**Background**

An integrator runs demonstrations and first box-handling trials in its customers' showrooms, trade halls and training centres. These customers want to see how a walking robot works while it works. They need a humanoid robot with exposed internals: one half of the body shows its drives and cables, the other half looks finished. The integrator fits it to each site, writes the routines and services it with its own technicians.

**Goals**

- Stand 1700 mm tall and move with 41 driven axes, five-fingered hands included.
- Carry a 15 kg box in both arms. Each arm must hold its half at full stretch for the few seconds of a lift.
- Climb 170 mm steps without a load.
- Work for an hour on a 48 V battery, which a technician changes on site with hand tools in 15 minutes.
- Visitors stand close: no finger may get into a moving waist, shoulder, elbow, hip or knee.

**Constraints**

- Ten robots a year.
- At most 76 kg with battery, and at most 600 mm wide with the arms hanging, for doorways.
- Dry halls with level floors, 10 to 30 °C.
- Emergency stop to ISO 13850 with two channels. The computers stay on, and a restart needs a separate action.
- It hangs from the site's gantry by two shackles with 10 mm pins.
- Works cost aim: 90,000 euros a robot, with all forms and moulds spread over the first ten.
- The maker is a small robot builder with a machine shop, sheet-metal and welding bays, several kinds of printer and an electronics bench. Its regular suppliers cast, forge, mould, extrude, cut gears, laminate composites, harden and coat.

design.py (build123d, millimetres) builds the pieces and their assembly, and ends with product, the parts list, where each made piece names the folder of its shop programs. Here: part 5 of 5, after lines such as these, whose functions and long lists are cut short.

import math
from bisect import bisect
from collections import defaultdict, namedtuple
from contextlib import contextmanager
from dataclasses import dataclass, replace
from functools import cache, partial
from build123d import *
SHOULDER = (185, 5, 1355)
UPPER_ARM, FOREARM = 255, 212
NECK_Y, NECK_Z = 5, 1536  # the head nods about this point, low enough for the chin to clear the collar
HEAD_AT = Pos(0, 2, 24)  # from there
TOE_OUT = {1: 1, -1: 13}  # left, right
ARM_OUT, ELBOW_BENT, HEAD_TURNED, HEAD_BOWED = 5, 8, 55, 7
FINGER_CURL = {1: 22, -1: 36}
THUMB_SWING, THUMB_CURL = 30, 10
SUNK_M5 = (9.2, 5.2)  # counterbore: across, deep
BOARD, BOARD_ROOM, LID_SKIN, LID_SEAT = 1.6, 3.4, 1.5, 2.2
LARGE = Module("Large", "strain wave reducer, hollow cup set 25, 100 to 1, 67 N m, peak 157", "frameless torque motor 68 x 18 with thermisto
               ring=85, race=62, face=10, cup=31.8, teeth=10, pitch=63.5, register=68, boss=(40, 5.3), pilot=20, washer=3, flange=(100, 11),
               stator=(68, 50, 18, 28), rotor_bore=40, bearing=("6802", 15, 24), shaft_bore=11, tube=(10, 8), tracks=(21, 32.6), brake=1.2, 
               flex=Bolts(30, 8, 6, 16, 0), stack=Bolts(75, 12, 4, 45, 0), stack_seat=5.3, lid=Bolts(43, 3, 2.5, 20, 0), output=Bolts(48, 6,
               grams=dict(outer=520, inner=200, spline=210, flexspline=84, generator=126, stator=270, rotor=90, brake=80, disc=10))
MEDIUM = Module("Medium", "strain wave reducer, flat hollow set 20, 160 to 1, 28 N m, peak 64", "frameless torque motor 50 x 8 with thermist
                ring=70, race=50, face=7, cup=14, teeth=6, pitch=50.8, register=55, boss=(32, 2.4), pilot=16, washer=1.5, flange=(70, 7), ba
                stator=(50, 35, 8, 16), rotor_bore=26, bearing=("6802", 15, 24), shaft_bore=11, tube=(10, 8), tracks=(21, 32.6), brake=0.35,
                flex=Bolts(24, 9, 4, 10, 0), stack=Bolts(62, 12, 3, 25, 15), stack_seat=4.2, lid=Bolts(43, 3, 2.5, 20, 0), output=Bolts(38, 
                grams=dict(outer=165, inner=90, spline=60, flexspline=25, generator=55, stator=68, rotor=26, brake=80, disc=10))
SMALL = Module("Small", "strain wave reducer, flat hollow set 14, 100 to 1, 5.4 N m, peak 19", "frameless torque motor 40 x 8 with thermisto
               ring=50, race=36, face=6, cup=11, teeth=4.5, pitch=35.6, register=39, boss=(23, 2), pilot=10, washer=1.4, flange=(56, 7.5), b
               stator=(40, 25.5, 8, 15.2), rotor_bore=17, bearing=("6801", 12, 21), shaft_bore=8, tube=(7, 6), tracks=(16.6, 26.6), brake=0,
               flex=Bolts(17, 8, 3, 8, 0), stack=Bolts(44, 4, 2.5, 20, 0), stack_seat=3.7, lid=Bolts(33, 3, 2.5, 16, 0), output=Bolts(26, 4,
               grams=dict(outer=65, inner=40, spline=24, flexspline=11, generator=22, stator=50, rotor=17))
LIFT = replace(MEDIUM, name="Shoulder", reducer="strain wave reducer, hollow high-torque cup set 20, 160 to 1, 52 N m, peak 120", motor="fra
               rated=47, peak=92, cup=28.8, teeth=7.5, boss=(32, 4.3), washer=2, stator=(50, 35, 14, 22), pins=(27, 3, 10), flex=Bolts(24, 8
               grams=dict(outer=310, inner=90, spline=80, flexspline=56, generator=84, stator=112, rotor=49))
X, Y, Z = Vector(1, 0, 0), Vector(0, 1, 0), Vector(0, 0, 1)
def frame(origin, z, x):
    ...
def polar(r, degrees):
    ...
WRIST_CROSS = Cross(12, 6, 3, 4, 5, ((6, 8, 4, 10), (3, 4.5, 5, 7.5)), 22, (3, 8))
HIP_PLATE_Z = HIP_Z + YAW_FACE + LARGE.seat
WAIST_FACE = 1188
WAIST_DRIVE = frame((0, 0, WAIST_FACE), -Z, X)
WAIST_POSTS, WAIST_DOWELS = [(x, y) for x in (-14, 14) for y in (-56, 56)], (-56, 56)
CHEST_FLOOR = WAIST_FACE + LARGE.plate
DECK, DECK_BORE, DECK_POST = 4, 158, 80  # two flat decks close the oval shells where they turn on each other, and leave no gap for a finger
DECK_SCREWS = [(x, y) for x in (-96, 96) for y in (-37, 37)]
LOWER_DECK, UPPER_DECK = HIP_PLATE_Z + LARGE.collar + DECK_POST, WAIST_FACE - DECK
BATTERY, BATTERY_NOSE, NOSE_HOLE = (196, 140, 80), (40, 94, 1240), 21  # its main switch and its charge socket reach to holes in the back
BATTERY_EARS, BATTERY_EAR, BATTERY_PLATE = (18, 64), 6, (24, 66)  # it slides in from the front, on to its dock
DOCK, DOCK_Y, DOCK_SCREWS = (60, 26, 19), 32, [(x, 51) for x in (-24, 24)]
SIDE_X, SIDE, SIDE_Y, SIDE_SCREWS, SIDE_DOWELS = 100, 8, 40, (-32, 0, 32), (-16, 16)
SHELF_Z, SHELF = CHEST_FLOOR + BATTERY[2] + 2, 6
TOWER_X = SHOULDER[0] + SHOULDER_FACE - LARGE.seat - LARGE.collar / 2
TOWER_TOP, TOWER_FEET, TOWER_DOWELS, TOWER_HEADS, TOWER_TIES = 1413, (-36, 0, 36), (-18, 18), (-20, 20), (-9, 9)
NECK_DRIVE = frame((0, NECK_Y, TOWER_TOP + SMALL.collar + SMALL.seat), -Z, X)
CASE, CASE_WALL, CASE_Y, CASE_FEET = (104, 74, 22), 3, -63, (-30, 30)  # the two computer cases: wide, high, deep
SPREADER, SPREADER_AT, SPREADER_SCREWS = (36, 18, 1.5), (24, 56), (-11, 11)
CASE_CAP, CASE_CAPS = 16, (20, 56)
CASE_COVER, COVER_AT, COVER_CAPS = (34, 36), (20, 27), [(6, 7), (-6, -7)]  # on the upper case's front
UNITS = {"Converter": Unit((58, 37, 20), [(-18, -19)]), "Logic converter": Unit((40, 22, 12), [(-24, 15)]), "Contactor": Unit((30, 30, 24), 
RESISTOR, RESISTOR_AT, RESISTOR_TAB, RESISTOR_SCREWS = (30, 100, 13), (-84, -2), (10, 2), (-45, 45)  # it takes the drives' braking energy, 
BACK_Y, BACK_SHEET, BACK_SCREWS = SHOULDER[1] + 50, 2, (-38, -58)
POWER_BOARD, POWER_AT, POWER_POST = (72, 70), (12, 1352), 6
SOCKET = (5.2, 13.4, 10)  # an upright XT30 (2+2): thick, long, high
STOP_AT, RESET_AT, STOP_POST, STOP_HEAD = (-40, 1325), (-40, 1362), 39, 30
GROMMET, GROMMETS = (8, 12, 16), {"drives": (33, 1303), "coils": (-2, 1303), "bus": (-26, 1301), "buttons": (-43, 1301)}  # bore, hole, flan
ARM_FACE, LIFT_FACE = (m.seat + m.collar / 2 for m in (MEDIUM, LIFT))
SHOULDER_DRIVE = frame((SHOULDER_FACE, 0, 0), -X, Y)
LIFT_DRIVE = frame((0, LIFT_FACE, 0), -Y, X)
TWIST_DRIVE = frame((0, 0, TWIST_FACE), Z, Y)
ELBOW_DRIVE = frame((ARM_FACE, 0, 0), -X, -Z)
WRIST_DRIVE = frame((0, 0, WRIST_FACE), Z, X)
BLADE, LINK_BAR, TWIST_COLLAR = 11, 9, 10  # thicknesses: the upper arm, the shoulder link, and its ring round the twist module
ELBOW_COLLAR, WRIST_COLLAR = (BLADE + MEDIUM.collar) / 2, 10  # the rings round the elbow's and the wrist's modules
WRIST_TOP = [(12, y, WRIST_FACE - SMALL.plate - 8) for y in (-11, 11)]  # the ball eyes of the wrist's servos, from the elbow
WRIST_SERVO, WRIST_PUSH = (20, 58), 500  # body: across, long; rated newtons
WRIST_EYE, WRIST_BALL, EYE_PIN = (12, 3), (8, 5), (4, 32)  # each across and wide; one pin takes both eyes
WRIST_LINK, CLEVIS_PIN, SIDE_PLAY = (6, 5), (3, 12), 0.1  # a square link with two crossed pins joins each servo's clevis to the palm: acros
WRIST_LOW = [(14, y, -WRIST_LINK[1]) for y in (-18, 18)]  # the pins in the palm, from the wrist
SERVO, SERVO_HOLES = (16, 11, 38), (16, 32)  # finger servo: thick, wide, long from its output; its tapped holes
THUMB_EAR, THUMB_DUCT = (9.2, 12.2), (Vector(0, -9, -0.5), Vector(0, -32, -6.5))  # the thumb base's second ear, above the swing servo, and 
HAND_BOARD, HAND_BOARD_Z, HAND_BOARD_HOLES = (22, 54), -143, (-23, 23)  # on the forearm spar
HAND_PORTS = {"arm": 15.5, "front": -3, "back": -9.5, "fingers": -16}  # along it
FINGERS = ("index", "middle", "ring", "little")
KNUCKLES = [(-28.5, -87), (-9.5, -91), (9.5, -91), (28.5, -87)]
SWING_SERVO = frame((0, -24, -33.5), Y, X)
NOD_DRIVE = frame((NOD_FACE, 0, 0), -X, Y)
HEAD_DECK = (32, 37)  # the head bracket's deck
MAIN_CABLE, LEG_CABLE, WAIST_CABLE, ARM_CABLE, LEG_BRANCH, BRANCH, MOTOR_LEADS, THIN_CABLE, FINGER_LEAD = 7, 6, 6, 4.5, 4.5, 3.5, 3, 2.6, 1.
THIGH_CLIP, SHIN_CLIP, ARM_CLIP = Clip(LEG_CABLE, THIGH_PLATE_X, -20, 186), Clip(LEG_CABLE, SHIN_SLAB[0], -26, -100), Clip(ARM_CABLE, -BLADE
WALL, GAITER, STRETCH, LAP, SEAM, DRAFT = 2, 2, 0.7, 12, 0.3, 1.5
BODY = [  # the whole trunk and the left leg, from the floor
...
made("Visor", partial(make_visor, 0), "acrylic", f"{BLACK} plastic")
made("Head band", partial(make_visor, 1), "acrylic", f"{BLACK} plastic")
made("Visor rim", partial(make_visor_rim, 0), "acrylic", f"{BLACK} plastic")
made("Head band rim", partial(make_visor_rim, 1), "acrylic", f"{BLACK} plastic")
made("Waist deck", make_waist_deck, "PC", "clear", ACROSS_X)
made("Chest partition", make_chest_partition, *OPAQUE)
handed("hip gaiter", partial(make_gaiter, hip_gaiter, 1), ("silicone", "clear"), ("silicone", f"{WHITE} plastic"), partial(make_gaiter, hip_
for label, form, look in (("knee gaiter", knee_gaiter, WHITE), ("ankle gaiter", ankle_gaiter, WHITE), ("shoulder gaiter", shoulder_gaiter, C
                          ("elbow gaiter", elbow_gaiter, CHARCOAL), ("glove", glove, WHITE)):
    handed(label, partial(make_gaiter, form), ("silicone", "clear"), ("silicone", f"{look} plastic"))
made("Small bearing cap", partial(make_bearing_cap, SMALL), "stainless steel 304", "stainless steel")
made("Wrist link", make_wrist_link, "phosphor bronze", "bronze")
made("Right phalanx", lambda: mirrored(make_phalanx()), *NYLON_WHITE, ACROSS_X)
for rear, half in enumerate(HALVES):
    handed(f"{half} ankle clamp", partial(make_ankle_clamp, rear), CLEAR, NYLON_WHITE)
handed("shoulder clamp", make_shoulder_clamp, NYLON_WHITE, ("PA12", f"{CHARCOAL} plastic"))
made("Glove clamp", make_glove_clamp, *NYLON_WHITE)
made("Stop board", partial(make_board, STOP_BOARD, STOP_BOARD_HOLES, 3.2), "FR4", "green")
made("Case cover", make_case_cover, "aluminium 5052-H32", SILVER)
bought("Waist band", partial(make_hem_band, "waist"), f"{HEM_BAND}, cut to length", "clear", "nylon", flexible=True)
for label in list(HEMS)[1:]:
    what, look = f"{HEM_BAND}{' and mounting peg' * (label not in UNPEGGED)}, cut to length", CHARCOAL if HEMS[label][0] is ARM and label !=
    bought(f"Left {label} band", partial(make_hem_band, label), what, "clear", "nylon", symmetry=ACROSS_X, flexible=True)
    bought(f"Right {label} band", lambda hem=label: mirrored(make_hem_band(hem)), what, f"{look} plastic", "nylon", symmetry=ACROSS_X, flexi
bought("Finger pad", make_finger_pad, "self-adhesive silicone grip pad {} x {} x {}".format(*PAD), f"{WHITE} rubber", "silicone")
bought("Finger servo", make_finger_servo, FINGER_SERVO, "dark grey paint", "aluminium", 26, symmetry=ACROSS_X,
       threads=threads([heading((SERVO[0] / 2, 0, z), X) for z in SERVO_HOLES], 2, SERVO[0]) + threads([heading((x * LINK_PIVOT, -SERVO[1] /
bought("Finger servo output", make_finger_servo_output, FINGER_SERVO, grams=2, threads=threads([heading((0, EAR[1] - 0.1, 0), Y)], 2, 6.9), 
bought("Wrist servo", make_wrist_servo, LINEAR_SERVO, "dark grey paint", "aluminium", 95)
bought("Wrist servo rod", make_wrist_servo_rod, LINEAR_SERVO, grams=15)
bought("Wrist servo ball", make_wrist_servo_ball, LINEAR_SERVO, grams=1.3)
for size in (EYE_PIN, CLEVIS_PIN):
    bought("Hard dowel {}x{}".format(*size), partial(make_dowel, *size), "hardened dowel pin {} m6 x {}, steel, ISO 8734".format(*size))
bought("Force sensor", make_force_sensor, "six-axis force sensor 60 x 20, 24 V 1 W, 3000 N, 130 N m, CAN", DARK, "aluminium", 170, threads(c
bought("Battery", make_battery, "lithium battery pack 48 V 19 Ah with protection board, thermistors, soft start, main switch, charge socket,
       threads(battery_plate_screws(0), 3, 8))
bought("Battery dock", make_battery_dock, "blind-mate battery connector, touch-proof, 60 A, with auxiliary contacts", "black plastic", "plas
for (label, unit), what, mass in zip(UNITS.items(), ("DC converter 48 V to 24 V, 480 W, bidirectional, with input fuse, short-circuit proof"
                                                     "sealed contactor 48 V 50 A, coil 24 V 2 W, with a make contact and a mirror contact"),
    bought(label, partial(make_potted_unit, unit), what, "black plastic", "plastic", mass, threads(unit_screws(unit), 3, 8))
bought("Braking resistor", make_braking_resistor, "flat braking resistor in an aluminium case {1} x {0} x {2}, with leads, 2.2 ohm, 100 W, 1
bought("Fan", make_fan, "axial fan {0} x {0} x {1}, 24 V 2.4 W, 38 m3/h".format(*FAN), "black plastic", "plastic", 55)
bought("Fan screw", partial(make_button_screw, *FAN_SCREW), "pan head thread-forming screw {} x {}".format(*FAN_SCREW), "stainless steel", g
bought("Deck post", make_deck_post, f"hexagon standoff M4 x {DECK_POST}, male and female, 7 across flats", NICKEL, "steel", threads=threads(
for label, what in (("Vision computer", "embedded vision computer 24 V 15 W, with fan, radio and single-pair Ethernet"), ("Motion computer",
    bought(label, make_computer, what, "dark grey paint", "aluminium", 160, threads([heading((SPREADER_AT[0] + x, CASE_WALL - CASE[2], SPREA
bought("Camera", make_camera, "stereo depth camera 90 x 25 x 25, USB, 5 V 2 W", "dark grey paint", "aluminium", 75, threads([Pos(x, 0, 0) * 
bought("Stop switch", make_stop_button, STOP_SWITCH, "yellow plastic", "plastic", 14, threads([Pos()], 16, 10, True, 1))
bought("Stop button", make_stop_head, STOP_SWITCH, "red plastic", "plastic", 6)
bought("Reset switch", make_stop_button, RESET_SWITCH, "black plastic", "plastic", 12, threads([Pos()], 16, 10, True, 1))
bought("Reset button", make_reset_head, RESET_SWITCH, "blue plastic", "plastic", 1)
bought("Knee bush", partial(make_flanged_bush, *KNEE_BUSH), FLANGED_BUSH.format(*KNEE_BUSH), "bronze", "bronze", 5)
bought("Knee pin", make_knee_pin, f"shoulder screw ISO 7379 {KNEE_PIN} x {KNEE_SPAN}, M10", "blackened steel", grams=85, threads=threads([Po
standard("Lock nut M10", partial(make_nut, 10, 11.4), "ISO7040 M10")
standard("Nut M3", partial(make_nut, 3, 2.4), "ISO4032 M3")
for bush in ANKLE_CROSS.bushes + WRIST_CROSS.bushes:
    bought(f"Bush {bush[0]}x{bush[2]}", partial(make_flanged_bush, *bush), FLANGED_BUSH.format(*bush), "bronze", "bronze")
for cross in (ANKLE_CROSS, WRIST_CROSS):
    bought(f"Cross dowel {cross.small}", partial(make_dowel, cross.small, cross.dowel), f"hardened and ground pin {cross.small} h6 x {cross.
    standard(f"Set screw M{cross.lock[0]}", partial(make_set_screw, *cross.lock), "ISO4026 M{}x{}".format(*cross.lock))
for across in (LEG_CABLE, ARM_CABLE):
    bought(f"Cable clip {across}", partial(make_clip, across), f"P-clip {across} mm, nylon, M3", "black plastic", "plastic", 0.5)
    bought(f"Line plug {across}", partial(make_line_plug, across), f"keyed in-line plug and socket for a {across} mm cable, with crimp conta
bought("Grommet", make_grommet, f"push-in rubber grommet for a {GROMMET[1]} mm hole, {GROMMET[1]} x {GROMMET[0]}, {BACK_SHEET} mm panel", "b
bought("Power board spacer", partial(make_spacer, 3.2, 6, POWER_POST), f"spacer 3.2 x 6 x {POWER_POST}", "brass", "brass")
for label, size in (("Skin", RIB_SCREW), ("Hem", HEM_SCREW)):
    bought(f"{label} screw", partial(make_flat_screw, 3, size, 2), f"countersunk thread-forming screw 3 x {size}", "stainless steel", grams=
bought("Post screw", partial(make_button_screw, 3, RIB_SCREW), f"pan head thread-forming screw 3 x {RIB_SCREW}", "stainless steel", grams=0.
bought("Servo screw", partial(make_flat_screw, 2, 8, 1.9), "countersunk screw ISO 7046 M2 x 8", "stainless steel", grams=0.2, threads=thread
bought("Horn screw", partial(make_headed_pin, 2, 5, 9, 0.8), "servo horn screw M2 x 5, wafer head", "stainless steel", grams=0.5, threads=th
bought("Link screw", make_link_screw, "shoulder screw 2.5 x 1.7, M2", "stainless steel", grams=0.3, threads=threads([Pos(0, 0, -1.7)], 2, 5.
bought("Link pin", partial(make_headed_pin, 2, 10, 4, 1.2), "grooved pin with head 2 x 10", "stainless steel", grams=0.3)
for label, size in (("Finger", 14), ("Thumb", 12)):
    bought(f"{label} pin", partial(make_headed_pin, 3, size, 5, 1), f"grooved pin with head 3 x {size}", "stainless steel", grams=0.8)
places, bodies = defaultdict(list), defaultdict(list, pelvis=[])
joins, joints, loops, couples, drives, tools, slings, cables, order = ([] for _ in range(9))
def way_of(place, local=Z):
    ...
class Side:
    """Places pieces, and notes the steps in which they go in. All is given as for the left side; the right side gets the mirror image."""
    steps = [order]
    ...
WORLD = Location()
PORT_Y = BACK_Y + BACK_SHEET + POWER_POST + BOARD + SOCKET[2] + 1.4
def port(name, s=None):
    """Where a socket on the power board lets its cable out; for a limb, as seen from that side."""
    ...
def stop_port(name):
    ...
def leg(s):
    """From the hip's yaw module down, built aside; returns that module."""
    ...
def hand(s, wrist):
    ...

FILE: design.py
def arm(s):
    """From the shoulder's pitch module down, built aside; returns that module."""
    shoulder = Pos(SHOULDER)
    lifted = shoulder * LIFTED
    elbow = lifted * Pos(0, 0, -UPPER_ARM)
    forearm = elbow * Rot(-ELBOW_BENT, 0, 0)
    wrist, drawn = forearm * Pos(0, 0, -FOREARM), forearm * Pos(0, 0, UPPER_ARM)
    outward, down, along = way_of(lifted, X), -way_of(lifted), -way_of(forearm)

    pitch = s.module(LARGE, "shoulder pitch", shoulder * SHOULDER_DRIVE, "chest", "shoulder", Z, [-60, 170])
    s.put("Shoulder bracket", "shoulder", shoulder, X, 20)
    s.bolt_output(pitch)
    s.put("shoulder rib", "shoulder", shoulder, Z, 60)
    s.screws(cap(3, 14), "shoulder", [shoulder * heading((SHOULDER_RIB_X + 6, y, z), X) for y, z in SHOULDER_RIB_SCREWS])
    roll = s.module(LIFT, "shoulder roll", shoulder * LIFT_DRIVE, "shoulder", "shoulder link", Z, [-10 - ARM_OUT, 130 - ARM_OUT], ARM_OUT, way=Y)
    s.bolt_housing(roll)
    with s.group("shoulder link", Y):
        s.put("Shoulder link", "shoulder link", lifted)
        twist = s.module(MEDIUM, "arm twist", lifted * TWIST_DRIVE, "shoulder link", "upper arm", Z, [-90, 90], 90, way=down)
        s.bolt_housing(twist, TWIST_COLLAR, 16)
        s.put("shoulder cuff", "shoulder link", lifted, down, 60)
        s.screws(cap(3, 8), "shoulder link", [lifted * heading((x, ARM_FACE + LINK_BAR + 2.5, SHOULDER_CUFF_Z), Y) for x in SHOULDER_CUFF_SCREWS], 20)
    s.bolt_output(roll, flat(4, 12))
    s.put("Upper arm", "upper arm", lifted, down, 20)
    s.bolt_output(twist)
    s.put("arm cuff", "upper arm", lifted, down, 190)
    s.screws(cap(3, 12), "upper arm", [lifted * heading((-BLADE / 2 - 4, y, ARM_CUFF[0] + 6), -X) for y in ARM_CUFF_SCREWS])
    arm_clip = s.clip(ARM_CLIP, "upper arm", lifted)
    bend = s.module(MEDIUM, "elbow", elbow * ELBOW_DRIVE, "upper arm", "elbow link", Z, [-ELBOW_BENT, 130 - ELBOW_BENT], ELBOW_BENT, way=outward)
    s.bolt_housing(bend, ELBOW_COLLAR, 14)
    with s.group("elbow link", outward):
        s.put("Elbow link", "elbow link", forearm)
        turn = s.module(SMALL, "wrist twist", forearm * WRIST_DRIVE, "elbow link", "forearm", Z, [-90, 90], way=along)
        s.bolt_housing(turn, WRIST_COLLAR, 16)
    s.bolt_output(bend, flat(4, 12))
    with s.group("forearm spar", along, 20):
        spar = s.put("Forearm spar", "forearm", forearm)
        s.bushes(WRIST_CROSS, 0, "forearm", wrist, Y, spar, -Z)
    s.bolt_output(turn)
    board = forearm * frame((SPAR_X[0] - LARGE.spacer, 0, HAND_BOARD_Z), -X, -Y)
    s.screws("Joint board spacer", "forearm", [board * Pos(0, y, -LARGE.spacer) for y in HAND_BOARD_HOLES], 10)
    s.put("Hand board", "forearm", board, way_of(board), 10)
    s.screws(cap(2.5, 10), "forearm", [board * Pos(0, y, BOARD) for y in HAND_BOARD_HOLES], 15)
    struts, chains = [], []
    for which, top, low in zip(("front", "back"), WRIST_TOP, WRIST_LOW):
        name, a, foot = f"{which} wrist servo", Vector(top), Vector(low) - Z * FOREARM
        link = frame(foot, (0, a.Y - foot.Y, a.Z - foot.Z), X)
        b = (link * Pos(0, 0, WRIST_LINK[1])).position
        eye_, clevis = (forearm * frame(p, a - b, X) for p in (a, b))
        with s.group(name, way_of(forearm, X), 40):
            struts.append(s.step([s.place("Wrist servo", name, eye_), s.place("Wrist servo rod", f"{name} rod", clevis), s.place("Wrist servo ball", "forearm", forearm * heading(a, Y))])[:2])
            s.put("Wrist link", f"{name} link", forearm * link, -way_of(clevis), 15)
            s.pin(CLEVIS_PIN, f"{name} rod", clevis, Y, struts[-1][1])
        chains.append((name, forearm * link, clevis, eye_))
    s.pin(EYE_PIN, "forearm", forearm * Pos(a.X, 0, a.Z), Y, spar)
    s.put("forearm cuff", "forearm", drawn, along, 140)
    s.screws(cap(3, 10), "forearm", [drawn * heading((SPAR_X[0] - 4, y, FOREARM_CUFF[0] + 6), -X) for y in FOREARM_CUFF_SCREWS])
    crossed = wrist * Rot(0, 0, 90)
    s.cross(WRIST_CROSS, "Wrist", crossed)
    with s.group("hand", along, 40):
        palm = hand(s, wrist)
    s.dowel(WRIST_CROSS, "Wrist", crossed)
    for low in WRIST_LOW:
        s.pin(CLEVIS_PIN, "hand", wrist * Pos(low), X, palm)
    s.joint("wrist flex", "forearm", "wrist cross", wrist, Y, [-45, 45])  # with the tilt, the hand stays within a cone of 45 degrees
    s.joint("wrist tilt", "wrist cross", "hand", wrist, X, [-45, 45])
    for name, link, clevis, eye_ in chains:
        s.joint(f"{name} link", "hand", f"{name} link", link, X)
        s.joint(f"{name} rod", f"{name} link", f"{name} rod", clevis, Y)
        s.joint(name, f"{name} rod", name, eye_, Z, kind="slide")
        s.loop(name, "forearm", eye_, Z, type="ball")
    for name, other, by, lever in (("wrist flex", "wrist tilt", struts[0], WRIST_LOW[1][0]), ("wrist tilt", "wrist flex", struts[1], WRIST_LOW[1][1])):
        s.drive(name, by, 2 * WRIST_PUSH * lever / 1000, 4 * WRIST_PUSH * lever / 1000, 180, beside=other)
    tools.append({"on": palm, "at": s.point((wrist * Pos(-20, 0, -80)).position), "payload_kg": 7.5})

    plugs = ((-45, -14, -8), (-42, -54, -15)), ((-31, 48, -40), (-30, 10, -41)), ((-17, -21, -152), (-12, -19, -178))
    for plug, body, place, moves in zip(plugs, ("shoulder", "shoulder link", "upper arm"), (shoulder, lifted, lifted), ([Z * -12], [X * -12], [Vector(-6, 0, -13), X * -30])):
        s.line_plug(ARM_CABLE, body, place, *plug, *moves)
    s.cable(ARM_CABLE, ("chest", WORLD, port("arm", s), (8, PORT_Y, 1401), (8, 36, 1401), (8, 36, SHOULDER[2]), (8, *SHOULDER[1:])), ("shoulder", shoulder, (-46.5, 0, 0), *plugs[0], (0, -52, 0)),
            ("shoulder link", lifted, (0, 62, 0), (-25, 59, -14), *plugs[1], (0, 0, -39.5)),
            ("upper arm", lifted, (0, 0, -140), (-19, -10, -140), *plugs[2], *arm_clip, (-16, -38, -235), (-16, -38, -UPPER_ARM)),  # inside the elbow's bend, where it slackens
            ("elbow link", forearm, (-18, -26, -32)))
    sockets = {name: Vector(SPAR_X[0] - LARGE.spacer - BOARD - (SOCKET[2] + 1 if name == "arm" else 6), 0, HAND_BOARD_Z + z) for name, z in HAND_PORTS.items()}
    s.cable(BRANCH, ("elbow link", forearm, (-18, -26, -32), (-16, -2, -37), (0, 0, -37.5)), ("forearm", forearm, (1.2, 0, -116), (0, 16, -117), (-24, 14, -119), sockets["arm"]))
    s.branch(pitch, BRANCH, 1, WORLD, -X, (9, 36, 1374), (13, 31, 1366), (19, 11, 1338), (20, -4, 1331))
    s.branch(roll, BRANCH, 1, shoulder, Z - X - Y, (-45, -12, -6), (-40, -10, 15), (-9, -26, 39), (-7, -38, 36), (-12, -44, 30), out=Vector(10, -40, 10))
    s.branch(twist, BRANCH, -1, lifted, -Y, (-29, 14, -41), (-31, -8, -48), (-20, -31, -58), (21, -41, -57), (28, -28, -50))
    s.branch(bend, BRANCH, -1, lifted, -X, (-12, -18, -177), (-14, -8, -192), (-26, 24, -214), (-34, 25, -228))
    s.branch(turn, BRANCH, 1, forearm, -X, (-18, -26, -33), (-25, -20, -50), (-34, 22, -59), (-20, 29, -49))
    for which, (x, y, z) in zip(("front", "back"), WRIST_TOP):
        side = math.copysign(1, y)
        s.cable(THIN_CABLE, ("forearm", forearm, sockets[which], sockets[which] + Vector(-2, 18 * side, 0)), (f"{which} wrist servo", forearm, (-6, 20 * side, z - 24), (x - WRIST_SERVO[0] / 2, y, z - 24)))
    s.cable(FINGER_LEAD, ("forearm", forearm, sockets["fingers"], (-21, 15, -168), (-12, 18, -190)), ("hand", wrist, (-2, 19, -2), (-2, 14, -12), (-2, 16, -27), (-2, 22, -40)))
    ends = [(-2, y, z + SERVO[2]) for y, z in KNUCKLES[::-1]]
    s.cable(FINGER_LEAD, ("hand", wrist, (-2, 22, -40), ends[0]))
    s.cable(FINGER_LEAD, ("hand", wrist, (-2, 22, -40), (-2, 19, -34), (-2, 14, -34)))
    for a, b in zip(ends, ends[1:]):
        s.cable(FINGER_LEAD, ("hand", wrist, a, (-2, a[1] - 4, -46.5), (-2, b[1] + 4, -46.5), b))
    base = wrist * Pos(SWING_SERVO.position) * Rot(0, 0, -THUMB_SWING)
    s.cable(FINGER_LEAD, ("hand", wrist, (-SERVO[0] / 2, -10, -34), (-12, -12, -34), (-11, -26, -34)), ("thumb base", base, *THUMB_DUCT))

    s.band("shoulder band", "shoulder link", lifted, s.sling("shoulder gaiter", lifted, "shoulder", "shoulder link"))
    s.hem_clamp("shoulder clamp", "shoulder", shoulder, Z, ARM, SHOULDER_FIXINGS, LIFTED)
    gaiter = s.sling("elbow gaiter", lifted, "forearm", "upper arm")
    s.band("upper elbow band", "upper arm", lifted, gaiter)
    s.band("lower elbow band", "forearm", drawn, gaiter)
    s.band("glove band", "forearm", drawn, s.sling("glove", drawn, "hand", "forearm"))
    s.put("Glove clamp", "hand", wrist, way_of(wrist, X), 10)
    s.screws(button(3, 12), "hand", [wrist * heading((GLOVE_CLAMP_X, y, z), X) for _, y, z in GLOVE_PADS], 15)
    return pitch


def computer(s, piece, body, z, covered=False):
    """A computer in its case, which stands at height z."""
    case = Pos(0, CASE_Y, z)
    with s.group(piece.lower(), Z, 20):
        s.put("Computer case", body, case)
        s.put(piece, body, case, Y, 30)
        s.put("Heat spreader", body, case * frame((SPREADER_AT[0], -CASE[2], SPREADER_AT[1]), -Y, X), -Y, 10)
        s.screws(cap(3, 10), body, [case * heading((SPREADER_AT[0] + x, -CASE[2] - SPREADER[2], SPREADER_AT[1]), -Y) for x in SPREADER_SCREWS])
        caps = [case * heading((CASE[0] / 2, -CASE[2] / 2, level), X) for level in CASE_CAPS]
        if covered:
            cover = case * frame((COVER_AT[0], -CASE[2], COVER_AT[1]), -Y, X)
            s.put("Case cover", body, cover, -Y, 10)
            caps += [cover * Pos(*at, SPREADER[2]) for at in COVER_CAPS]
        s.screws("Case cap", body, caps, 10)
        s.screws(button(3, 6), body, [p * Pos(0, 0, SPREADER[2]) for p in caps], 10)


def head(s):
    """On the neck plate."""
    neck = Pos(0, NECK_Y, NECK_Z) * Rot(0, 0, HEAD_TURNED)
    nod = neck * Rot(HEAD_BOWED, 0, 0) * HEAD_AT
    right, behind = -way_of(nod, X), way_of(nod, Y)
    s.put("Neck plate", "chest", Pos(0, NECK_Y, TOWER_TOP))
    yaw = s.module(SMALL, "neck yaw", NECK_DRIVE, "chest", "neck", -Z, [-90 - HEAD_TURNED, 90 - HEAD_TURNED], -45 - HEAD_TURNED, way=Z)
    s.bolt_housing(yaw)
    s.put("Neck post", "neck", neck, Z, 20)
    s.bolt_output(yaw)
    pitch = s.module(SMALL, "neck pitch", neck * NOD_DRIVE, "neck", "head", -Z, [-30 - HEAD_BOWED, 30 - HEAD_BOWED], -HEAD_BOWED, way=-right)
    s.bolt_housing(pitch)
    with s.group("head bracket", -right):
        s.put("Head bracket", "head", nod)
        s.put("Camera", "head", nod * Pos(0, CAMERA_Y, HEAD_DECK[1]), way_of(nod), 20)
        s.put("Jaw", "head", nod, -behind)
        s.screws(cap(3, 16), "head", [nod * Pos(x, CAMERA_Y, 0) * facing(HEAD_DECK[0] - 4) for x in CAMERA_SCREWS], 20)
        s.put("Head rib", "head", nod, way_of(nod), 20)
        s.screws(cap(3, 12), "head", [nod * Pos(x, y, HEAD_DECK[1] + 8) for x, y in HEAD_RIB_SCREWS], 15)
    s.bolt_output(pitch)
    s.cable(BRANCH, ("chest", WORLD, port("neck"), (0, 83, 1372), (0, 80, 1399), (0, 42, 1399), (0, 42, 1373), (0, NECK_Y, 1373), (0, NECK_Y, 1452)), ("neck", neck, (0, 0, -64)))
    s.branch(yaw, BRANCH, 1, WORLD, -Z, (0, 18, 1373), (-2, 0, 1367), (-11, -45, 1363), (-15, -45, 1385))
    s.branch(pitch, BRANCH, 1, neck, Y - X, (0, 0, -64), (0, 0, -56))
    coil = [Vector(0, NECK_Y, 1456 + 2.5 * k) + Vector(polar(28, -100 - 45 * k)) for k in range(7)]  # the camera's lead winds once round the neck post
    s.cable(THIN_CABLE, ("chest", WORLD, (8, CASE_Y, SHELF_Z + SHELF + 61), (8, -34, SHELF_Z + SHELF + 61), (8, -29, 1420), (8, -25, 1452), *coil), ("neck", neck, (-12, -29, -48), (-12, -32, -16)),
            ("head", nod, (-9, -28, 16), (-8, -26, 49), (-8, CAMERA_Y + CAMERA[2] / 2, 49)))
    return nod, behind


def passing(grommet, aside=0, up=0, reach=9):
    """Two corners of a lead that goes out through the back plate."""
    x, z = GROMMETS[grommet]
    return [(x + aside, y, z + up) for y in (BACK_Y - reach, BACK_Y + BACK_SHEET + reach)]


def chest_cables(s):
    top = SHELF_Z + SHELF
    converter, logic, first, second = (Vector(*at, top) for unit in UNITS.values() for at in unit.places)
    stop, reset = ([(x, y, z) for y in (BACK_Y + BACK_SHEET + 9, BACK_Y - 9)] for x, z in (STOP_AT, RESET_AT))

    def lead(d, *corners, colour="black"):
        s.cable(d, ("chest", WORLD, *corners), finish=f"{colour} rubber")

    lead(MAIN_CABLE, (14, 43, SHELF_Z), (14, 41, top + 7), first + (0, 15, 14), colour="red")
    lead(MAIN_CABLE, first + (7, -15, 14), second + (-7, 15, 14), colour="red")
    lead(MAIN_CABLE, second + (7, 15, 14), *passing("drives", reach=22), Vector(port("48 V")) + Y * 3, colour="red")
    lead(MAIN_CABLE, second + (0, -15, 12), second + (0, -37, 12), converter + (0, -37, 12), converter + (0, -18.5, 12), colour="red")
    lead(LEG_CABLE, converter + (10, 18.5, 16), (-8, 25, 1311), (8, 38, 1340), (18, 44, 1397), (30, 76, 1398), port("24 V"))
    lead(ARM_CABLE, (-18, 42, SHELF_Z), (-18, 42, top + 7), logic + (6, 11, 7), colour="red")
    lead(BRANCH, logic + (4, 0, 12), (-14, 16, 1312), (22, 39, 1335), (34, 52, 1401), (24, 83, 1399), (24, 84, 1372), port("logic"))
    lead(BRANCH, port("vision"), (16, 85, 1368), (14, 79, 1399), (18, 40, 1406), (27, 24, 1400), (30, -36, 1387), (20, -50, top + 61), (20, CASE_Y, top + 61))
    lead(ARM_CABLE, second + (-10, -5, 24), (15, -20, 1318), (-15, 21, 1318), *passing("bus", reach=12), (-60, 77, 1301), stop_port("bus"), colour="red")
    lead(ARM_CABLE, Vector(*RESISTOR_AT, top) + (-11, RESISTOR[1] / 2 - RESISTOR_TAB[0], 6), (-101, 76, 1292), (-97, 77, 1314), stop_port("resistor"))
    lead(THIN_CABLE, first + (-11, 15, 14), *passing("coils", up=-1.5), (-22, 69, 1307), (-56, 72, 1308), stop_port("first contactor"))
    lead(THIN_CABLE, second + (2, 9, 24), (28, -6, 1317), (2, 34, 1314), *passing("coils", up=1.5, reach=12), (-24, 74, 1307), (-54, 80, 1309), stop_port("second contactor"))
    lead(THIN_CABLE, *stop, *passing("buttons", -1.5, reach=7), (-58, 68, 1308), (-61, 74, 1344), stop_port("stop"))
    lead(THIN_CABLE, *reset, (-32, 46, 1330), *passing("buttons", 1.5, reach=10), (-52, 70, 1295), (-58, 84, 1298), (-62, 82, 1356), stop_port("reset"))

def chest(s, pair):
    """On the waist module, with arms and head."""
    top = SHELF_Z + SHELF
    plate = s.put("Waist plate", "pelvis", Pos(0, 0, WAIST_FACE))
    s.dowels(3, "pelvis", [Pos(0, y, 0) * facing(HIP_PLATE_Z + LARGE.collar) for y in WAIST_DOWELS], plate)
    waist = s.module(LARGE, "waist", WAIST_DRIVE, "pelvis", "chest", -Z, [-90, 90], way=Z)
    s.bolt_housing(waist)
    s.put("Chest floor", "chest", Pos(0, 0, WAIST_FACE), Z, 20)
    s.bolt_output(waist, cap(5, 16), SUNK_M5[1])
    with s.group("chest frame", Z, 20):
        s.put("Shelf", "chest", Pos(0, 0, SHELF_Z))
        for side in pair:
            with side.group("chest side", -Z, 20):
                wall = side.put("Chest side", "chest", Pos(SIDE_X + SIDE / 2, 0, CHEST_FLOOR))
                side.dowels(3, "chest", [Pos(SIDE_X + SIDE / 2, y, 0) * end for y in SIDE_DOWELS for end in (facing(CHEST_FLOOR), Pos(0, 0, SHELF_Z))], wall)
                side.put("chest rib", "chest", Pos(), X, 40)
                side.screws(cap(3, 16), "chest", [heading((SIDE_X + SIDE + 8, y, CHEST_RIB_Z), X) for y in CHEST_RIB_SCREWS], 20)
            side.screws(cap(4, 16), "chest", [Pos(SIDE_X + SIDE / 2, y, top) for y in SIDE_SCREWS])
        for piece, unit in UNITS.items():
            for at in unit.places:
                s.put(piece, "chest", Pos(*at, top), Z, 20)
                s.screws(flat(3, 12), "chest", [Pos(*at, SHELF_Z) * p for p in unit_screws(unit)])
        s.put("Braking resistor", "chest", Pos(*RESISTOR_AT, top), Z, 20)
        s.screws(cap(3, 8), "chest", [Pos(*RESISTOR_AT, top) * Pos(0, y, RESISTOR_TAB[1]) for y in RESISTOR_SCREWS])
        s.put("Battery dock", "chest", Pos(0, 0, SHELF_Z), -Z, 20)
        s.screws(cap(3, 12), "chest", [Pos(x, y, top) for x, y in DOCK_SCREWS])
        computer(s, "Vision computer", "chest", top, covered=True)
        s.screws(flat(4, 12), "chest", [Pos(x, WAIST_RIB_Y, 0) * facing(SHELF_Z) for x in CASE_FEET])
        for side in pair:
            with side.group("arm", Z, 20):  # it is bolted to its tower on the bench, and goes on with it
                pitch = arm(side)
                with side.group("shoulder tower", -X, 60):
                    tower = side.put("Shoulder tower", "chest", Pos(TOWER_X, *SHOULDER[1:]))
                    side.dowels(3, "chest", [Pos(TOWER_X, SHOULDER[1] + y, 0) * facing(top) for y in TOWER_DOWELS], tower)
                side.bolt_housing(pitch)
            side.screws(flat(4, 16), "chest", [Pos(TOWER_X, SHOULDER[1] + y, 0) * facing(SHELF_Z) for y in TOWER_FEET])
    s.screws(flat(4, 20), "chest", [Pos(x * (SIDE_X + SIDE / 2), y, 0) * facing(WAIST_FACE) for x in (-1, 1) for y in SIDE_SCREWS], 22)
    s.put("Waist deck", "chest", Pos(0, 0, WAIST_FACE) * Rot(0, 180, 0), -Z)
    s.screws(flat(4, 12), "chest", [Pos(x, y, 0) * facing(UPPER_DECK) for x, y in DECK_SCREWS], 15)
    with s.group("battery", -Y, 180):  # to change it, only the two front shells and these four screws come off
        s.put("Battery", "chest", Pos(0, 0, CHEST_FLOOR))
        s.put("Heat spreader", "chest", frame((BATTERY_PLATE[0], -BATTERY[1] / 2, CHEST_FLOOR + BATTERY_PLATE[1]), -Y, X), -Y, 10)
        s.screws(cap(3, 8), "chest", [Pos(0, 0, CHEST_FLOOR) * p for p in battery_plate_screws(SPREADER[2])])
    s.screws(cap(4, 14), "chest", [heading((x * (SIDE_X + SIDE / 2), -SIDE_Y - BATTERY_EAR, CHEST_FLOOR + z), -Y) for x in (-1, 1) for z in BATTERY_EARS])
    outside = BACK_Y + BACK_SHEET
    with s.group("back plate", Y, 30):
        plate = s.put("Back plate", "chest", frame((0, outside, 0), -Y, X))
        for x, z in GROMMETS.values():
            s.put("Grommet", "chest", heading((x, BACK_Y, z), Y), Y, 10, snap=plate)
        for piece, ((x, z), spots) in CHEST_BOARDS.items():
            holes = [Vector(x + a, outside, z + b) for a, b in spots]
            s.screws("Power board spacer", "chest", [heading(p, Y) for p in holes], 10)
            s.put(piece, "chest", frame((x, outside + POWER_POST, z), Y, -X), Y, 10)
            s.screws(cap(3, 14), "chest", [heading(p + Y * (POWER_POST + BOARD), Y) for p in holes], 20)
            s.screws("Nut M3", "chest", [heading(p - Y * BACK_SHEET, -Y) for p in holes], 10)
        for name, (x, z), stroke in (("stop", STOP_AT, 4), ("reset", RESET_AT, 2)):
            s.put("Grommet", "chest", heading((x, outside, z), -Y), -Y, 10, snap=plate)
            with s.group(name, Y, 10):  # its lead is plugged on afterwards, at the post's open foot
                s.put("Stop post", "chest", frame((x, outside, z), Y, -X))
                seat = heading((x, outside + STOP_POST, z), Y)
                switch = s.step([s.place(f"{name.title()} switch", "chest", seat), s.place(f"{name.title()} button", f"{name} button", seat)], Y, 45)
            s.joint(f"{name} button", "chest", f"{name} button", seat, -Z, [0, stroke], "slide", holds_by=switch)
        s.screws("Post screw", "chest", [heading((x, BACK_Y, z), -Y) for x, z in stop_post_screws()], 15)
    s.screws(cap(3, 8), "chest", [heading((x * TOWER_X, outside, SHOULDER[2] + z), Y) for x in (-1, 1) for z in BACK_SCREWS])
    chest_cables(s)
    s.cable(WAIST_CABLE, ("chest", WORLD, port("waist"), (44, 80, 1290), (0, 83, 1240), (0, 82, CHEST_FLOOR + 5), (0, 0, CHEST_FLOOR + 7)),
            ("pelvis", WORLD, (0, 0, 1070), (-2, -39, 1070), (-2, -39, 1107), (30, -43, 1107), (42, -52, 1114), (40, -50, 1160), (34, CASE_Y, 1160)))
    s.branch(waist, BRANCH, -1, WORLD, -Z, (-1.5, -27, 1071), (-6, -19, 1065), (-16, 14, 1056), (-19, 22, 1064))
    with s.group("neck", Z, 40):
        nod, behind = head(s)
    for side in pair:
        side.screws(cap(4, 12), "chest", [Pos(TOWER_X, NECK_Y + y, COLLAR_Z) for y in TOWER_TIES], 25)
        side.put("collar rib", "chest", Pos(), Z, 20)
        side.screws(cap(4, 20), "chest", [Pos(TOWER_X, NECK_Y + y, COLLAR_Z + 7) for y in TOWER_HEADS], 25)
    return nod, behind


def part_cables():
    """Each section of a cable ends in its half of a plug."""
    for plug in (xyz(place.position) for piece in places if piece.startswith(("Module plug", "Line plug")) for place in places[piece]):
        cable, k = next((c, k) for c in cables for k, ((_, a, _), (_, b, _)) in enumerate(zip(c["through"], c["through"][1:]), 1)
                        if math.dist(a, plug) + math.dist(plug, b) < math.dist(a, b) + 0.01)
        body, _, way = cable["through"][k]
        cables.append({**cable, "through": [[body, plug, way], *cable["through"][k:]]})
        cable["through"][k:] = [[body, plug, way]]


def robot():
    s, pair = Side(), [Side(sign, word) for sign, word in SIDES.items()]
    s.put("Hip plate", "pelvis", Pos(0, 0, HIP_PLATE_Z))
    for side in pair:
        with side.group("leg", -Z):
            yaw = leg(side)
        side.bolt_housing(yaw)
    computer(s, "Motion computer", "pelvis", HIP_PLATE_Z + LARGE.collar)
    for half, way, length in zip(HALVES, (-1, 1), (30, 16)):
        s.put(f"{half.title()} waist rib", "pelvis", Pos(), Y * way, 40)
        s.screws(cap(4, length), "pelvis", [Pos(x, -way * WAIST_RIB_Y, 0) * facing(HIP_PLATE_Z - 8) for x in CASE_FEET], 35)
    s.screws("Deck post", "pelvis", [Pos(x, y, LOWER_DECK - DECK_POST) for x, y in DECK_SCREWS], 20)
    s.put("Waist deck", "pelvis", Pos(0, 0, LOWER_DECK), Z, 20)
    s.screws(flat(4, 12), "pelvis", [Pos(x, y, LOWER_DECK + DECK) for x, y in DECK_SCREWS], 15)
    with s.group("upper body", Z):
        nod, behind = chest(s, pair)
    s.screws(cap(5, 25), "pelvis", [Pos(x, y, 0) * facing(HIP_PLATE_Z) for x, y in WAIST_POSTS], 60)
    gaiters = []
    for side in pair:
        for half, way in zip(HALVES, (-1, 1)):
            side.put(f"{half} waist shell", "pelvis", Pos(), Y * way)
        side.skin_screws("pelvis", Pos(), BODY, WAIST_FIXINGS[0] + WAIST_FIXINGS[1])
        gaiters.append(side.sling("hip gaiter", Pos(), "pelvis", "thigh"))
        side.band("hip band", "thigh", toed_out(TOE_OUT[side.sign]), gaiters[-1])
        with side.group("breast", -Y):
            breast = side.put("front chest shell", "chest", Pos())
            if side.sign < 0:
                s.put("Chest partition", "chest", frame((-SEAM - WALL, 0, 0), X, Y), Y, 30, glue=breast)
        side.put("back chest shell", "chest", Pos(), Y)
        side.skin_screws("chest", Pos(), BODY, CHEST_FIXINGS + COLLAR_FIXINGS)
    s.band("Waist band", "pelvis", Pos(), *gaiters)
    with s.group("mask", -behind):
        visor = s.put("Visor", "head", nod)
        s.put("Face", "head", nod, behind, glue=visor)
        s.put("Visor rim", "head", nod, -behind, glue=visor)
    x, y, z = MASK_SCREW
    s.screws("Post screw", "head", [nod * heading((way * x, y + 3, z), Y) for way in (-1, 1)], 15)
    skull = s.put_along("Skull", "head", nod, behind * 45, way_of(nod) * 160)
    band = s.put("Head band", "head", nod, behind, glue=skull)
    s.put("Head band rim", "head", nod, behind, glue=band)
    s.skin_screws("head", nod, HEAD, SKULL_FIXINGS)
    part_cables()


@cache
def shape(piece):
    return PIECES[piece].make()


def copies(piece):
    return [shape(piece).moved(place) for place in places[piece]]


def both(**moves):
    return {f"{side} {joint.replace('_', ' ')}": angle for joint, angle in moves.items() for side in SIDES.values()}


def fingers(closed):
    return {f"{side} {finger} finger": closed - FINGER_CURL[sign] for sign, side in SIDES.items() for finger in FINGERS}


def legs(left, right):
    """Each foot is set forward by an angle and lifted by a bent knee; its sole stays level."""
    return {f"{side} {joint}": angle for side, (forward, knee) in zip(SIDES.values(), (left, right))
            for joint, angle in (("hip pitch", forward), ("knee", knee), ("ankle pitch", forward - knee))}


SHOW = [
    {"move": {"neck yaw": -HEAD_TURNED, "neck pitch": 6, "waist": 0, **legs((8, 16), (8, 16)), **fingers(5),
              **both(hip_yaw=0, hip_roll=0, ankle_roll=0, shoulder_pitch=25, shoulder_roll=7, arm_twist=0, elbow=45, wrist_twist=0, wrist_flex=-8, wrist_tilt=0, thumb_swing=-20, thumb=0)}, "seconds": 1.2},
    {"move": {**fingers(60), **both(shoulder_roll=0, arm_twist=-12, wrist_flex=6, thumb_swing=25, thumb=30)}, "seconds": 0.7},
    {"move": {"neck pitch": -10, **legs((14, 28), (0, 0)), "left hip roll": 3, "left ankle roll": 3, **both(shoulder_pitch=15, elbow=80, wrist_tilt=10)}, "seconds": 1},
    {"move": {"waist": 40, "neck yaw": -30, "left hip yaw": 10, "left hip roll": 0, "left ankle roll": 0, **legs((0, 0), (14, 28)), **both(wrist_twist=30)}, "seconds": 1.1},
    {"move": {**legs((0, 0), (0, 0)), "neck pitch": 4, **both(shoulder_pitch=60, elbow=25, wrist_twist=0, wrist_flex=0, wrist_tilt=-10)}, "seconds": 1},
    {"move": {**fingers(5), **both(shoulder_roll=7, arm_twist=0, wrist_flex=-8, wrist_tilt=0, thumb_swing=0, thumb=0)}, "seconds": 0.5},
    {"move": {"waist": 0, "neck yaw": 0, "neck pitch": 0, "left hip yaw": 0, **{f"{side} {finger} finger": 0 for side in SIDES.values() for finger in FINGERS},
              **both(shoulder_pitch=0, shoulder_roll=0, elbow=0, wrist_flex=0, wrist_tilt=0)}, "seconds": 1.1}]

if __name__ == "__main__":
    robot()
    assembly = Compound(children=[
        *copies("Large housing"),  # Large housing
        *copies("Large bearing plate"),  # Large bearing plate
        *copies("Large rotor shaft"),  # Large rotor shaft
        *copies("Large output hub"),  # Large output hub
        *copies("Large wire tube"),  # Large wire tube
        *copies("Large outer ring"),  # Large outer ring
        *copies("Large output ring"),  # Large output ring
        *copies("Large cable liner"),  # Large cable liner
        *copies("Large stator"),  # Large stator
        *copies("Large rotor"),  # Large rotor
        *copies("Shoulder housing"),  # Shoulder housing
        *copies("Shoulder rotor shaft"),  # Shoulder rotor shaft
        *copies("Shoulder output hub"),  # Shoulder output hub
        *copies("Shoulder wire tube"),  # Shoulder wire tube
        *copies("Shoulder outer ring"),  # Shoulder outer ring
        *copies("Shoulder output ring"),  # Shoulder output ring
        *copies("Shoulder cable liner"),  # Shoulder cable liner
        *copies("Shoulder stator"),  # Shoulder stator
        *copies("Shoulder rotor"),  # Shoulder rotor
        *copies("Medium housing"),  # Medium housing
        *copies("Medium bearing plate"),  # Medium bearing plate
        *copies("Medium rotor shaft"),  # Medium rotor shaft
        *copies("Medium output hub"),  # Medium output hub
        *copies("Medium wire tube"),  # Medium wire tube
        *copies("Medium outer ring"),  # Medium outer ring
        *copies("Medium output ring"),  # Medium output ring
        *copies("Medium cable liner"),  # Medium cable liner
        *copies("Medium stator"),  # Medium stator
        *copies("Medium rotor"),  # Medium rotor
        *copies("Small housing"),  # Small housing
        *copies("Small bearing plate"),  # Small bearing plate
        *copies("Small rotor shaft"),  # Small rotor shaft
        *copies("Small output hub"),  # Small output hub
        *copies("Small wire tube"),  # Small wire tube
        *copies("Small outer ring"),  # Small outer ring
        *copies("Small output ring"),  # Small output ring
        *copies("Small cable liner"),  # Small cable liner
        *copies("Small stator"),  # Small stator
        *copies("Small rotor"),  # Small rotor
        *copies("Large circular spline"),  # Large circular spline
        *copies("Large flexspline"),  # Large flexspline
        *copies("Large wave generator"),  # Large wave generator
        *copies("Shoulder circular spline"),  # Shoulder circular spline
        *copies("Shoulder flexspline"),  # Shoulder flexspline
        *copies("Shoulder wave generator"),  # Shoulder wave generator
        *copies("Medium circular spline"),  # Medium circular spline
        *copies("Medium flexspline"),  # Medium flexspline
        *copies("Medium wave generator"),  # Medium wave generator
        *copies("Small circular spline"),  # Small circular spline
        *copies("Small flexspline"),  # Small flexspline
        *copies("Small wave generator"),  # Small wave generator
        *copies("Knee circular spline"),  # Knee circular spline
        *copies("Knee flexspline"),  # Knee flexspline
        *copies("Knee wave generator"),  # Knee wave generator
        *copies("Joint lid"),  # Joint lid
        *copies("Joint driver board"),  # Joint driver board
        *copies("Joint bearing inner"),  # Joint bearing inner
        *copies("Joint bearing outer"),  # Joint bearing outer
        *copies("Joint motor encoder ring"),  # Joint motor encoder ring
        *copies("Joint output encoder ring"),  # Joint output encoder ring
        *copies("Joint board spacer"),  # Joint board spacer
        *copies("Joint wave washer"),  # Joint wave washer
        *copies("Joint tube bush"),  # Joint tube bush
        *copies("Joint tube seal"),  # Joint tube seal
        *copies("Small lid"),  # Small lid
        *copies("Small driver board"),  # Small driver board
        *copies("Small bearing inner"),  # Small bearing inner
        *copies("Small bearing outer"),  # Small bearing outer
        *copies("Small motor encoder ring"),  # Small motor encoder ring
        *copies("Small output encoder ring"),  # Small output encoder ring
        *copies("Small board spacer"),  # Small board spacer
        *copies("Small wave washer"),  # Small wave washer
        *copies("Small tube bush"),  # Small tube bush
        *copies("Small tube seal"),  # Small tube seal
        *copies("Lead grommet"),  # Lead grommet
        *copies("Well grommet"),  # Well grommet
        *copies("Lead boot"),  # Lead boot
        *copies("Module plug 4.5"),  # Module plug 4.5
        *copies("Module plug 3.5"),  # Module plug 3.5
        *copies("Brake body"),  # Brake body
        *copies("Brake disc"),  # Brake disc
        *copies("Light brake body"),  # Light brake body
        *copies("Light brake disc"),  # Light brake disc
        *copies("Hip plate"),  # Hip plate
        *copies("Waist plate"),  # Waist plate
        *copies("Chest floor"),  # Chest floor
        *copies("Chest side"),  # Chest side
        *copies("Shelf"),  # Shelf
        *copies("Shoulder tower"),  # Shoulder tower
        *copies("Neck plate"),  # Neck plate
        *copies("Computer case"),  # Computer case
        *copies("Back plate"),  # Back plate
        *copies("Hip bracket"),  # Hip bracket
        *copies("Thigh plate"),  # Thigh plate
        *copies("Thigh cheek"),  # Thigh cheek
        *copies("Knee crank"),  # Knee crank
        *copies("Shin spar"),  # Shin spar
        *copies("Ankle crank"),  # Ankle crank
        *copies("Ankle yoke"),  # Ankle yoke
        *copies("Foot plate"),  # Foot plate
        *copies("Shoulder bracket"),  # Shoulder bracket
        *copies("Shoulder link"),  # Shoulder link
        *copies("Upper arm"),  # Upper arm
        *copies("Elbow link"),  # Elbow link
        *copies("Forearm spar"),  # Forearm spar
        *copies("Palm"),  # Palm
        *copies("Neck post"),  # Neck post
        *copies("Head bracket"),  # Head bracket
        *copies("Left hip link"),  # Left hip link
        *copies("Right hip link"),  # Right hip link
        *copies("Left shin carrier"),  # Left shin carrier
        *copies("Right shin carrier"),  # Right shin carrier
        *copies("Heat spreader"),  # Heat spreader
        *copies("Stop post"),  # Stop post
        *copies("Case cap"),  # Case cap
        *copies("Power board"),  # Power board
        *copies("Hand board"),  # Hand board
        *copies("Sole"),  # Sole
        *copies("Finger link"),  # Finger link
        *copies("Ankle cross block"),  # Ankle cross block
        *copies("Ankle cross pin"),  # Ankle cross pin
        *copies("Wrist cross block"),  # Wrist cross block
        *copies("Wrist cross pin"),  # Wrist cross pin
        *copies("Knee rod"),  # Knee rod
        *copies("Long ankle rod"),  # Long ankle rod
        *copies("Short ankle rod"),  # Short ankle rod
        *copies("Rod end M10"),  # Rod end M10
        *copies("Rod end ball M10"),  # Rod end ball M10
        *copies("Thin nut M10"),  # Thin nut M10
        *copies("Crank pin 10"),  # Crank pin 10
        *copies("Rod end M8"),  # Rod end M8
        *copies("Rod end ball M8"),  # Rod end ball M8
        *copies("Thin nut M8"),  # Thin nut M8
        *copies("Crank pin 8"),  # Crank pin 8
        *copies("Heel pin"),  # Heel pin
        *copies("Ball washer"),  # Ball washer
        *copies("Head rib"),  # Head rib
        *copies("Jaw"),  # Jaw
        *copies("Foot rib"),  # Foot rib
        *copies("Front shin rib"),  # Front shin rib
        *copies("Back shin rib"),  # Back shin rib
        *copies("Front waist rib"),  # Front waist rib
        *copies("Back waist rib"),  # Back waist rib
        *copies("Left upper thigh rib"),  # Left upper thigh rib
        *copies("Right upper thigh rib"),  # Right upper thigh rib
        *copies("Left lower thigh rib"),  # Left lower thigh rib
        *copies("Right lower thigh rib"),  # Right lower thigh rib
        *copies("Left chest rib"),  # Left chest rib
        *copies("Right chest rib"),  # Right chest rib
        *copies("Left collar rib"),  # Left collar rib
        *copies("Right collar rib"),  # Right collar rib
        *copies("Left shoulder rib"),  # Left shoulder rib
        *copies("Right shoulder rib"),  # Right shoulder rib
        *copies("Left phalanx"),  # Left phalanx
        *copies("Left fingertip"),  # Left fingertip
        *copies("Right fingertip"),  # Right fingertip
        *copies("Left thumb tip"),  # Left thumb tip
        *copies("Right thumb tip"),  # Right thumb tip
        *copies("Left thumb base"),  # Left thumb base
        *copies("Right thumb base"),  # Right thumb base
        *copies("Skull"),  # Skull
        *copies("Left front thigh shell"),  # Left front thigh shell
        *copies("Right front thigh shell"),  # Right front thigh shell
        *copies("Left front shin shell"),  # Left front shin shell
        *copies("Right front shin shell"),  # Right front shin shell
        *copies("Left front waist shell"),  # Left front waist shell
        *copies("Right front waist shell"),  # Right front waist shell
        *copies("Left front chest shell"),  # Left front chest shell
        *copies("Right front chest shell"),  # Right front chest shell
        *copies("Left back thigh shell"),  # Left back thigh shell
        *copies("Right back thigh shell"),  # Right back thigh shell
        *copies("Left back shin shell"),  # Left back shin shell
        *copies("Right back shin shell"),  # Right back shin shell
        *copies("Left back waist shell"),  # Left back waist shell
        *copies("Right back waist shell"),  # Right back waist shell
        *copies("Left back chest shell"),  # Left back chest shell
        *copies("Right back chest shell"),  # Right back chest shell
        *copies("Left foot shell"),  # Left foot shell
        *copies("Right foot shell"),  # Right foot shell
        *copies("Left shoulder cuff"),  # Left shoulder cuff
        *copies("Right shoulder cuff"),  # Right shoulder cuff
        *copies("Left arm cuff"),  # Left arm cuff
        *copies("Right arm cuff"),  # Right arm cuff
        *copies("Left forearm cuff"),  # Left forearm cuff
        *copies("Right forearm cuff"),  # Right forearm cuff
        *copies("Face"),  # Face
        *copies("Visor"),  # Visor
        *copies("Head band"),  # Head band
        *copies("Visor rim"),  # Visor rim
        *copies("Head band rim"),  # Head band rim
        *copies("Waist deck"),  # Waist deck
        *copies("Chest partition"),  # Chest partition
        *copies("Left hip gaiter"),  # Left hip gaiter
        *copies("Right hip gaiter"),  # Right hip gaiter
        *copies("Left knee gaiter"),  # Left knee gaiter
        *copies("Right knee gaiter"),  # Right knee gaiter
        *copies("Left ankle gaiter"),  # Left ankle gaiter
        *copies("Right ankle gaiter"),  # Right ankle gaiter
        *copies("Left shoulder gaiter"),  # Left shoulder gaiter
        *copies("Right shoulder gaiter"),  # Right shoulder gaiter
        *copies("Left elbow gaiter"),  # Left elbow gaiter
        *copies("Right elbow gaiter"),  # Right elbow gaiter
        *copies("Left glove"),  # Left glove
        *copies("Right glove"),  # Right glove
        *copies("Small bearing cap"),  # Small bearing cap
        *copies("Wrist link"),  # Wrist link
        *copies("Right phalanx"),  # Right phalanx
        *copies("Left front ankle clamp"),  # Left front ankle clamp
        *copies("Right front ankle clamp"),  # Right front ankle clamp
        *copies("Left back ankle clamp"),  # Left back ankle clamp
        *copies("Right back ankle clamp"),  # Right back ankle clamp
        *copies("Left shoulder clamp"),  # Left shoulder clamp
        *copies("Right shoulder clamp"),  # Right shoulder clamp
        *copies("Glove clamp"),  # Glove clamp
        *copies("Stop board"),  # Stop board
        *copies("Case cover"),  # Case cover
        *copies("Waist band"),  # Waist band
        *copies("Left hip band"),  # Left hip band
        *copies("Right hip band"),  # Right hip band
        *copies("Left upper knee band"),  # Left upper knee band
        *copies("Right upper knee band"),  # Right upper knee band
        *copies("Left lower knee band"),  # Left lower knee band
        *copies("Right lower knee band"),  # Right lower knee band
        *copies("Left ankle band"),  # Left ankle band
        *copies("Right ankle band"),  # Right ankle band
        *copies("Left shoulder band"),  # Left shoulder band
        *copies("Right shoulder band"),  # Right shoulder band
        *copies("Left upper elbow band"),  # Left upper elbow band
        *copies("Right upper elbow band"),  # Right upper elbow band
        *copies("Left lower elbow band"),  # Left lower elbow band
        *copies("Right lower elbow band"),  # Right lower elbow band
        *copies("Left glove band"),  # Left glove band
        *copies("Right glove band"),  # Right glove band
        *copies("Finger pad"),  # Finger pad
        *copies("Finger servo"),  # Finger servo
        *copies("Finger servo output"),  # Finger servo output
        *copies("Wrist servo"),  # Wrist servo
        *copies("Wrist servo rod"),  # Wrist servo rod
        *copies("Wrist servo ball"),  # Wrist servo ball
        *copies("Hard dowel 4x32"),  # Hard dowel 4x32
        *copies("Hard dowel 3x12"),  # Hard dowel 3x12
        *copies("Force sensor"),  # Force sensor
        *copies("Battery"),  # Battery
        *copies("Battery dock"),  # Battery dock
        *copies("Converter"),  # Converter
        *copies("Logic converter"),  # Logic converter
        *copies("Contactor"),  # Contactor
        *copies("Braking resistor"),  # Braking resistor
        *copies("Fan"),  # Fan
        *copies("Fan screw"),  # Fan screw
        *copies("Deck post"),  # Deck post
        *copies("Vision computer"),  # Vision computer
        *copies("Motion computer"),  # Motion computer
        *copies("Camera"),  # Camera
        *copies("Stop switch"),  # Stop switch
        *copies("Stop button"),  # Stop button
        *copies("Reset switch"),  # Reset switch
        *copies("Reset button"),  # Reset button
        *copies("Knee bush"),  # Knee bush
        *copies("Knee pin"),  # Knee pin
        *copies("Lock nut M10"),  # Lock nut M10
        *copies("Nut M3"),  # Nut M3
        *copies("Bush 10x7"),  # Bush 10x7
        *copies("Bush 6x7"),  # Bush 6x7
        *copies("Bush 6x4"),  # Bush 6x4
        *copies("Bush 3x5"),  # Bush 3x5
        *copies("Cross dowel 6"),  # Cross dowel 6
        *copies("Set screw M4"),  # Set screw M4
        *copies("Cross dowel 3"),  # Cross dowel 3
        *copies("Set screw M3"),  # Set screw M3
        *copies("Cable clip 6"),  # Cable clip 6
        *copies("Line plug 6"),  # Line plug 6
        *copies("Cable clip 4.5"),  # Cable clip 4.5
        *copies("Line plug 4.5"),  # Line plug 4.5
        *copies("Grommet"),  # Grommet
        *copies("Power board spacer"),  # Power board spacer
        *copies("Skin screw"),  # Skin screw
        *copies("Hem screw"),  # Hem screw
        *copies("Post screw"),  # Post screw
        *copies("Servo screw"),  # Servo screw
        *copies("Horn screw"),  # Horn screw
        *copies("Link screw"),  # Link screw
        *copies("Link pin"),  # Link pin
        *copies("Finger pin"),  # Finger pin
        *copies("Thumb pin"),  # Thumb pin
        *copies("Dowel 3x10"),  # Dowel 3x10
        *copies("Dowel 4x12"),  # Dowel 4x12
        *copies("Cap screw M6x16"),  # Cap screw M6x16
        *copies("Cap screw M4x45"),  # Cap screw M4x45
        *copies("Cap screw M2.5x20"),  # Cap screw M2.5x20
        *copies("Cap screw M5x20"),  # Cap screw M5x20
        *copies("Cap screw M4x20"),  # Cap screw M4x20
        *copies("Cap screw M4x25"),  # Cap screw M4x25
        *copies("Cap screw M5x16"),  # Cap screw M5x16
        *copies("Cap screw M3x8"),  # Cap screw M3x8
        *copies("Cap screw M3x14"),  # Cap screw M3x14
        *copies("Dowel 2x8"),  # Dowel 2x8
        *copies("Dowel 3x8"),  # Dowel 3x8
        *copies("Cap screw M4x10"),  # Cap screw M4x10
        *copies("Cap screw M3x25"),  # Cap screw M3x25
        *copies("Cap screw M3x12"),  # Cap screw M3x12
        *copies("Countersunk screw M4x12"),  # Countersunk screw M4x12
        *copies("Countersunk screw M4x20"),  # Countersunk screw M4x20
        *copies("Cap screw M4x12"),  # Cap screw M4x12
        *copies("Button screw M5x6"),  # Button screw M5x6
        *copies("Button screw M6x12"),  # Button screw M6x12
        *copies("Dowel 6x20"),  # Dowel 6x20
        *copies("Cap screw M5x25"),  # Cap screw M5x25
        *copies("Cap screw M3x10"),  # Cap screw M3x10
        *copies("Button screw M3x6"),  # Button screw M3x6

        *copies("Cap screw M4x30"),  # Cap screw M4x30
        *copies("Cap screw M4x16"),  # Cap screw M4x16
        *copies("Cap screw M3x16"),  # Cap screw M3x16
        *copies("Countersunk screw M3x12"),  # Countersunk screw M3x12
        *copies("Cap screw M5x12"),  # Cap screw M5x12
        *copies("Cap screw M3x40"),  # Cap screw M3x40
        *copies("Dowel 2x6"),  # Dowel 2x6
        *copies("Cap screw M2.5x16"),  # Cap screw M2.5x16
        *copies("Cap screw M2.5x10"),  # Cap screw M2.5x10
        *copies("Button screw M3x12"),  # Button screw M3x12
        *copies("Countersunk screw M4x16"),  # Countersunk screw M4x16
        *copies("Cap screw M4x14"),  # Cap screw M4x14
    ])

    product = {
        "name": "Half-clear humanoid robot",
        "yearly": 10,  # a display and trial series
        "pieces": {name: PIECES[name].entry for name in places},
        "bodies": bodies,
        "joins": joins,
        "joints": joints,
        "loops": loops,
        "couples": couples,
        "drives": drives,
        "tools": tools,
        "slings": slings,
        # Rails, all behind the battery's main switch and its dock:
        #   48 V drives: battery, fused at 40 A, through two contactors in series to the power board; slow fuses of 20 A a leg, 10 A an arm, 10 A for the waist.
        #   24 V drives: from behind the contactors, through the converter, 20 A; fuses of 8 A for the neck, and for each wrist with its hand.
        #   24 V logic: battery, fused at 10 A, through the logic converter, 2.5 A; fuses of 2 A for the vision computer, and for the motion
        #   computer with force sensors and fans. The loads add up to 1.4 A.
        #   24 V stop: from before the contactors, through the stop board's own converter, fused at 0.5 A, for their two coils: 0.17 A.
        # A module's own board drives its motor and its brake, and reads both encoder rings and the winding's thermistor; from 90 degrees C it turns the current down.
        # Phase currents, rated and peak: large 11 and 25 A, shoulder 5 and 10, medium 4.4 and 10, small 2.7 and 7.3. The supply carries only power: a large module at rated torque and
        # full speed draws 8 A, at its peak 19 A, at standstill 2 A. The motion computer holds each limb under its fuse, and all under 40 A.
        # Each limb has one cable in plugged sections, with its own CAN bus and a branch to each module's plug. The waist's cable brings all five
        # buses and Ethernet to the motion computer; the power board passes the Ethernet on to the vision computer, which has a USB lead to the camera.
        # The force sensor and the thigh's fan hang on the leg's cable. The hand board ends the arm's cable: it fuses the two wrist servos and the
        # chain of six finger servos, and turns CAN into their one-wire bus.
        # Each of the stop button's two contacts opens its own contactor: all drives lose power and the brakes close, while the computers stay on. Only the
        # reset button closes them again, through the stop board's precharge, and only if the mirror contacts show that both have opened.
        # Braking energy goes to the battery. If that is full or cut off, the stop board's chopper holds the bus at 57 V with the braking resistor: 26 A, 1.5 kW.
        # The 24 V drives' converter works both ways, so their braking energy goes to that bus too.
        # The small modules have no brake; their drivers short the windings.
        "cables": cables,
        "order": order,
        "balances": True,
        "show": SHOW,
        "spec": {"grams": 76000, "size": [None, None, 1700], "volts": 48},
    }
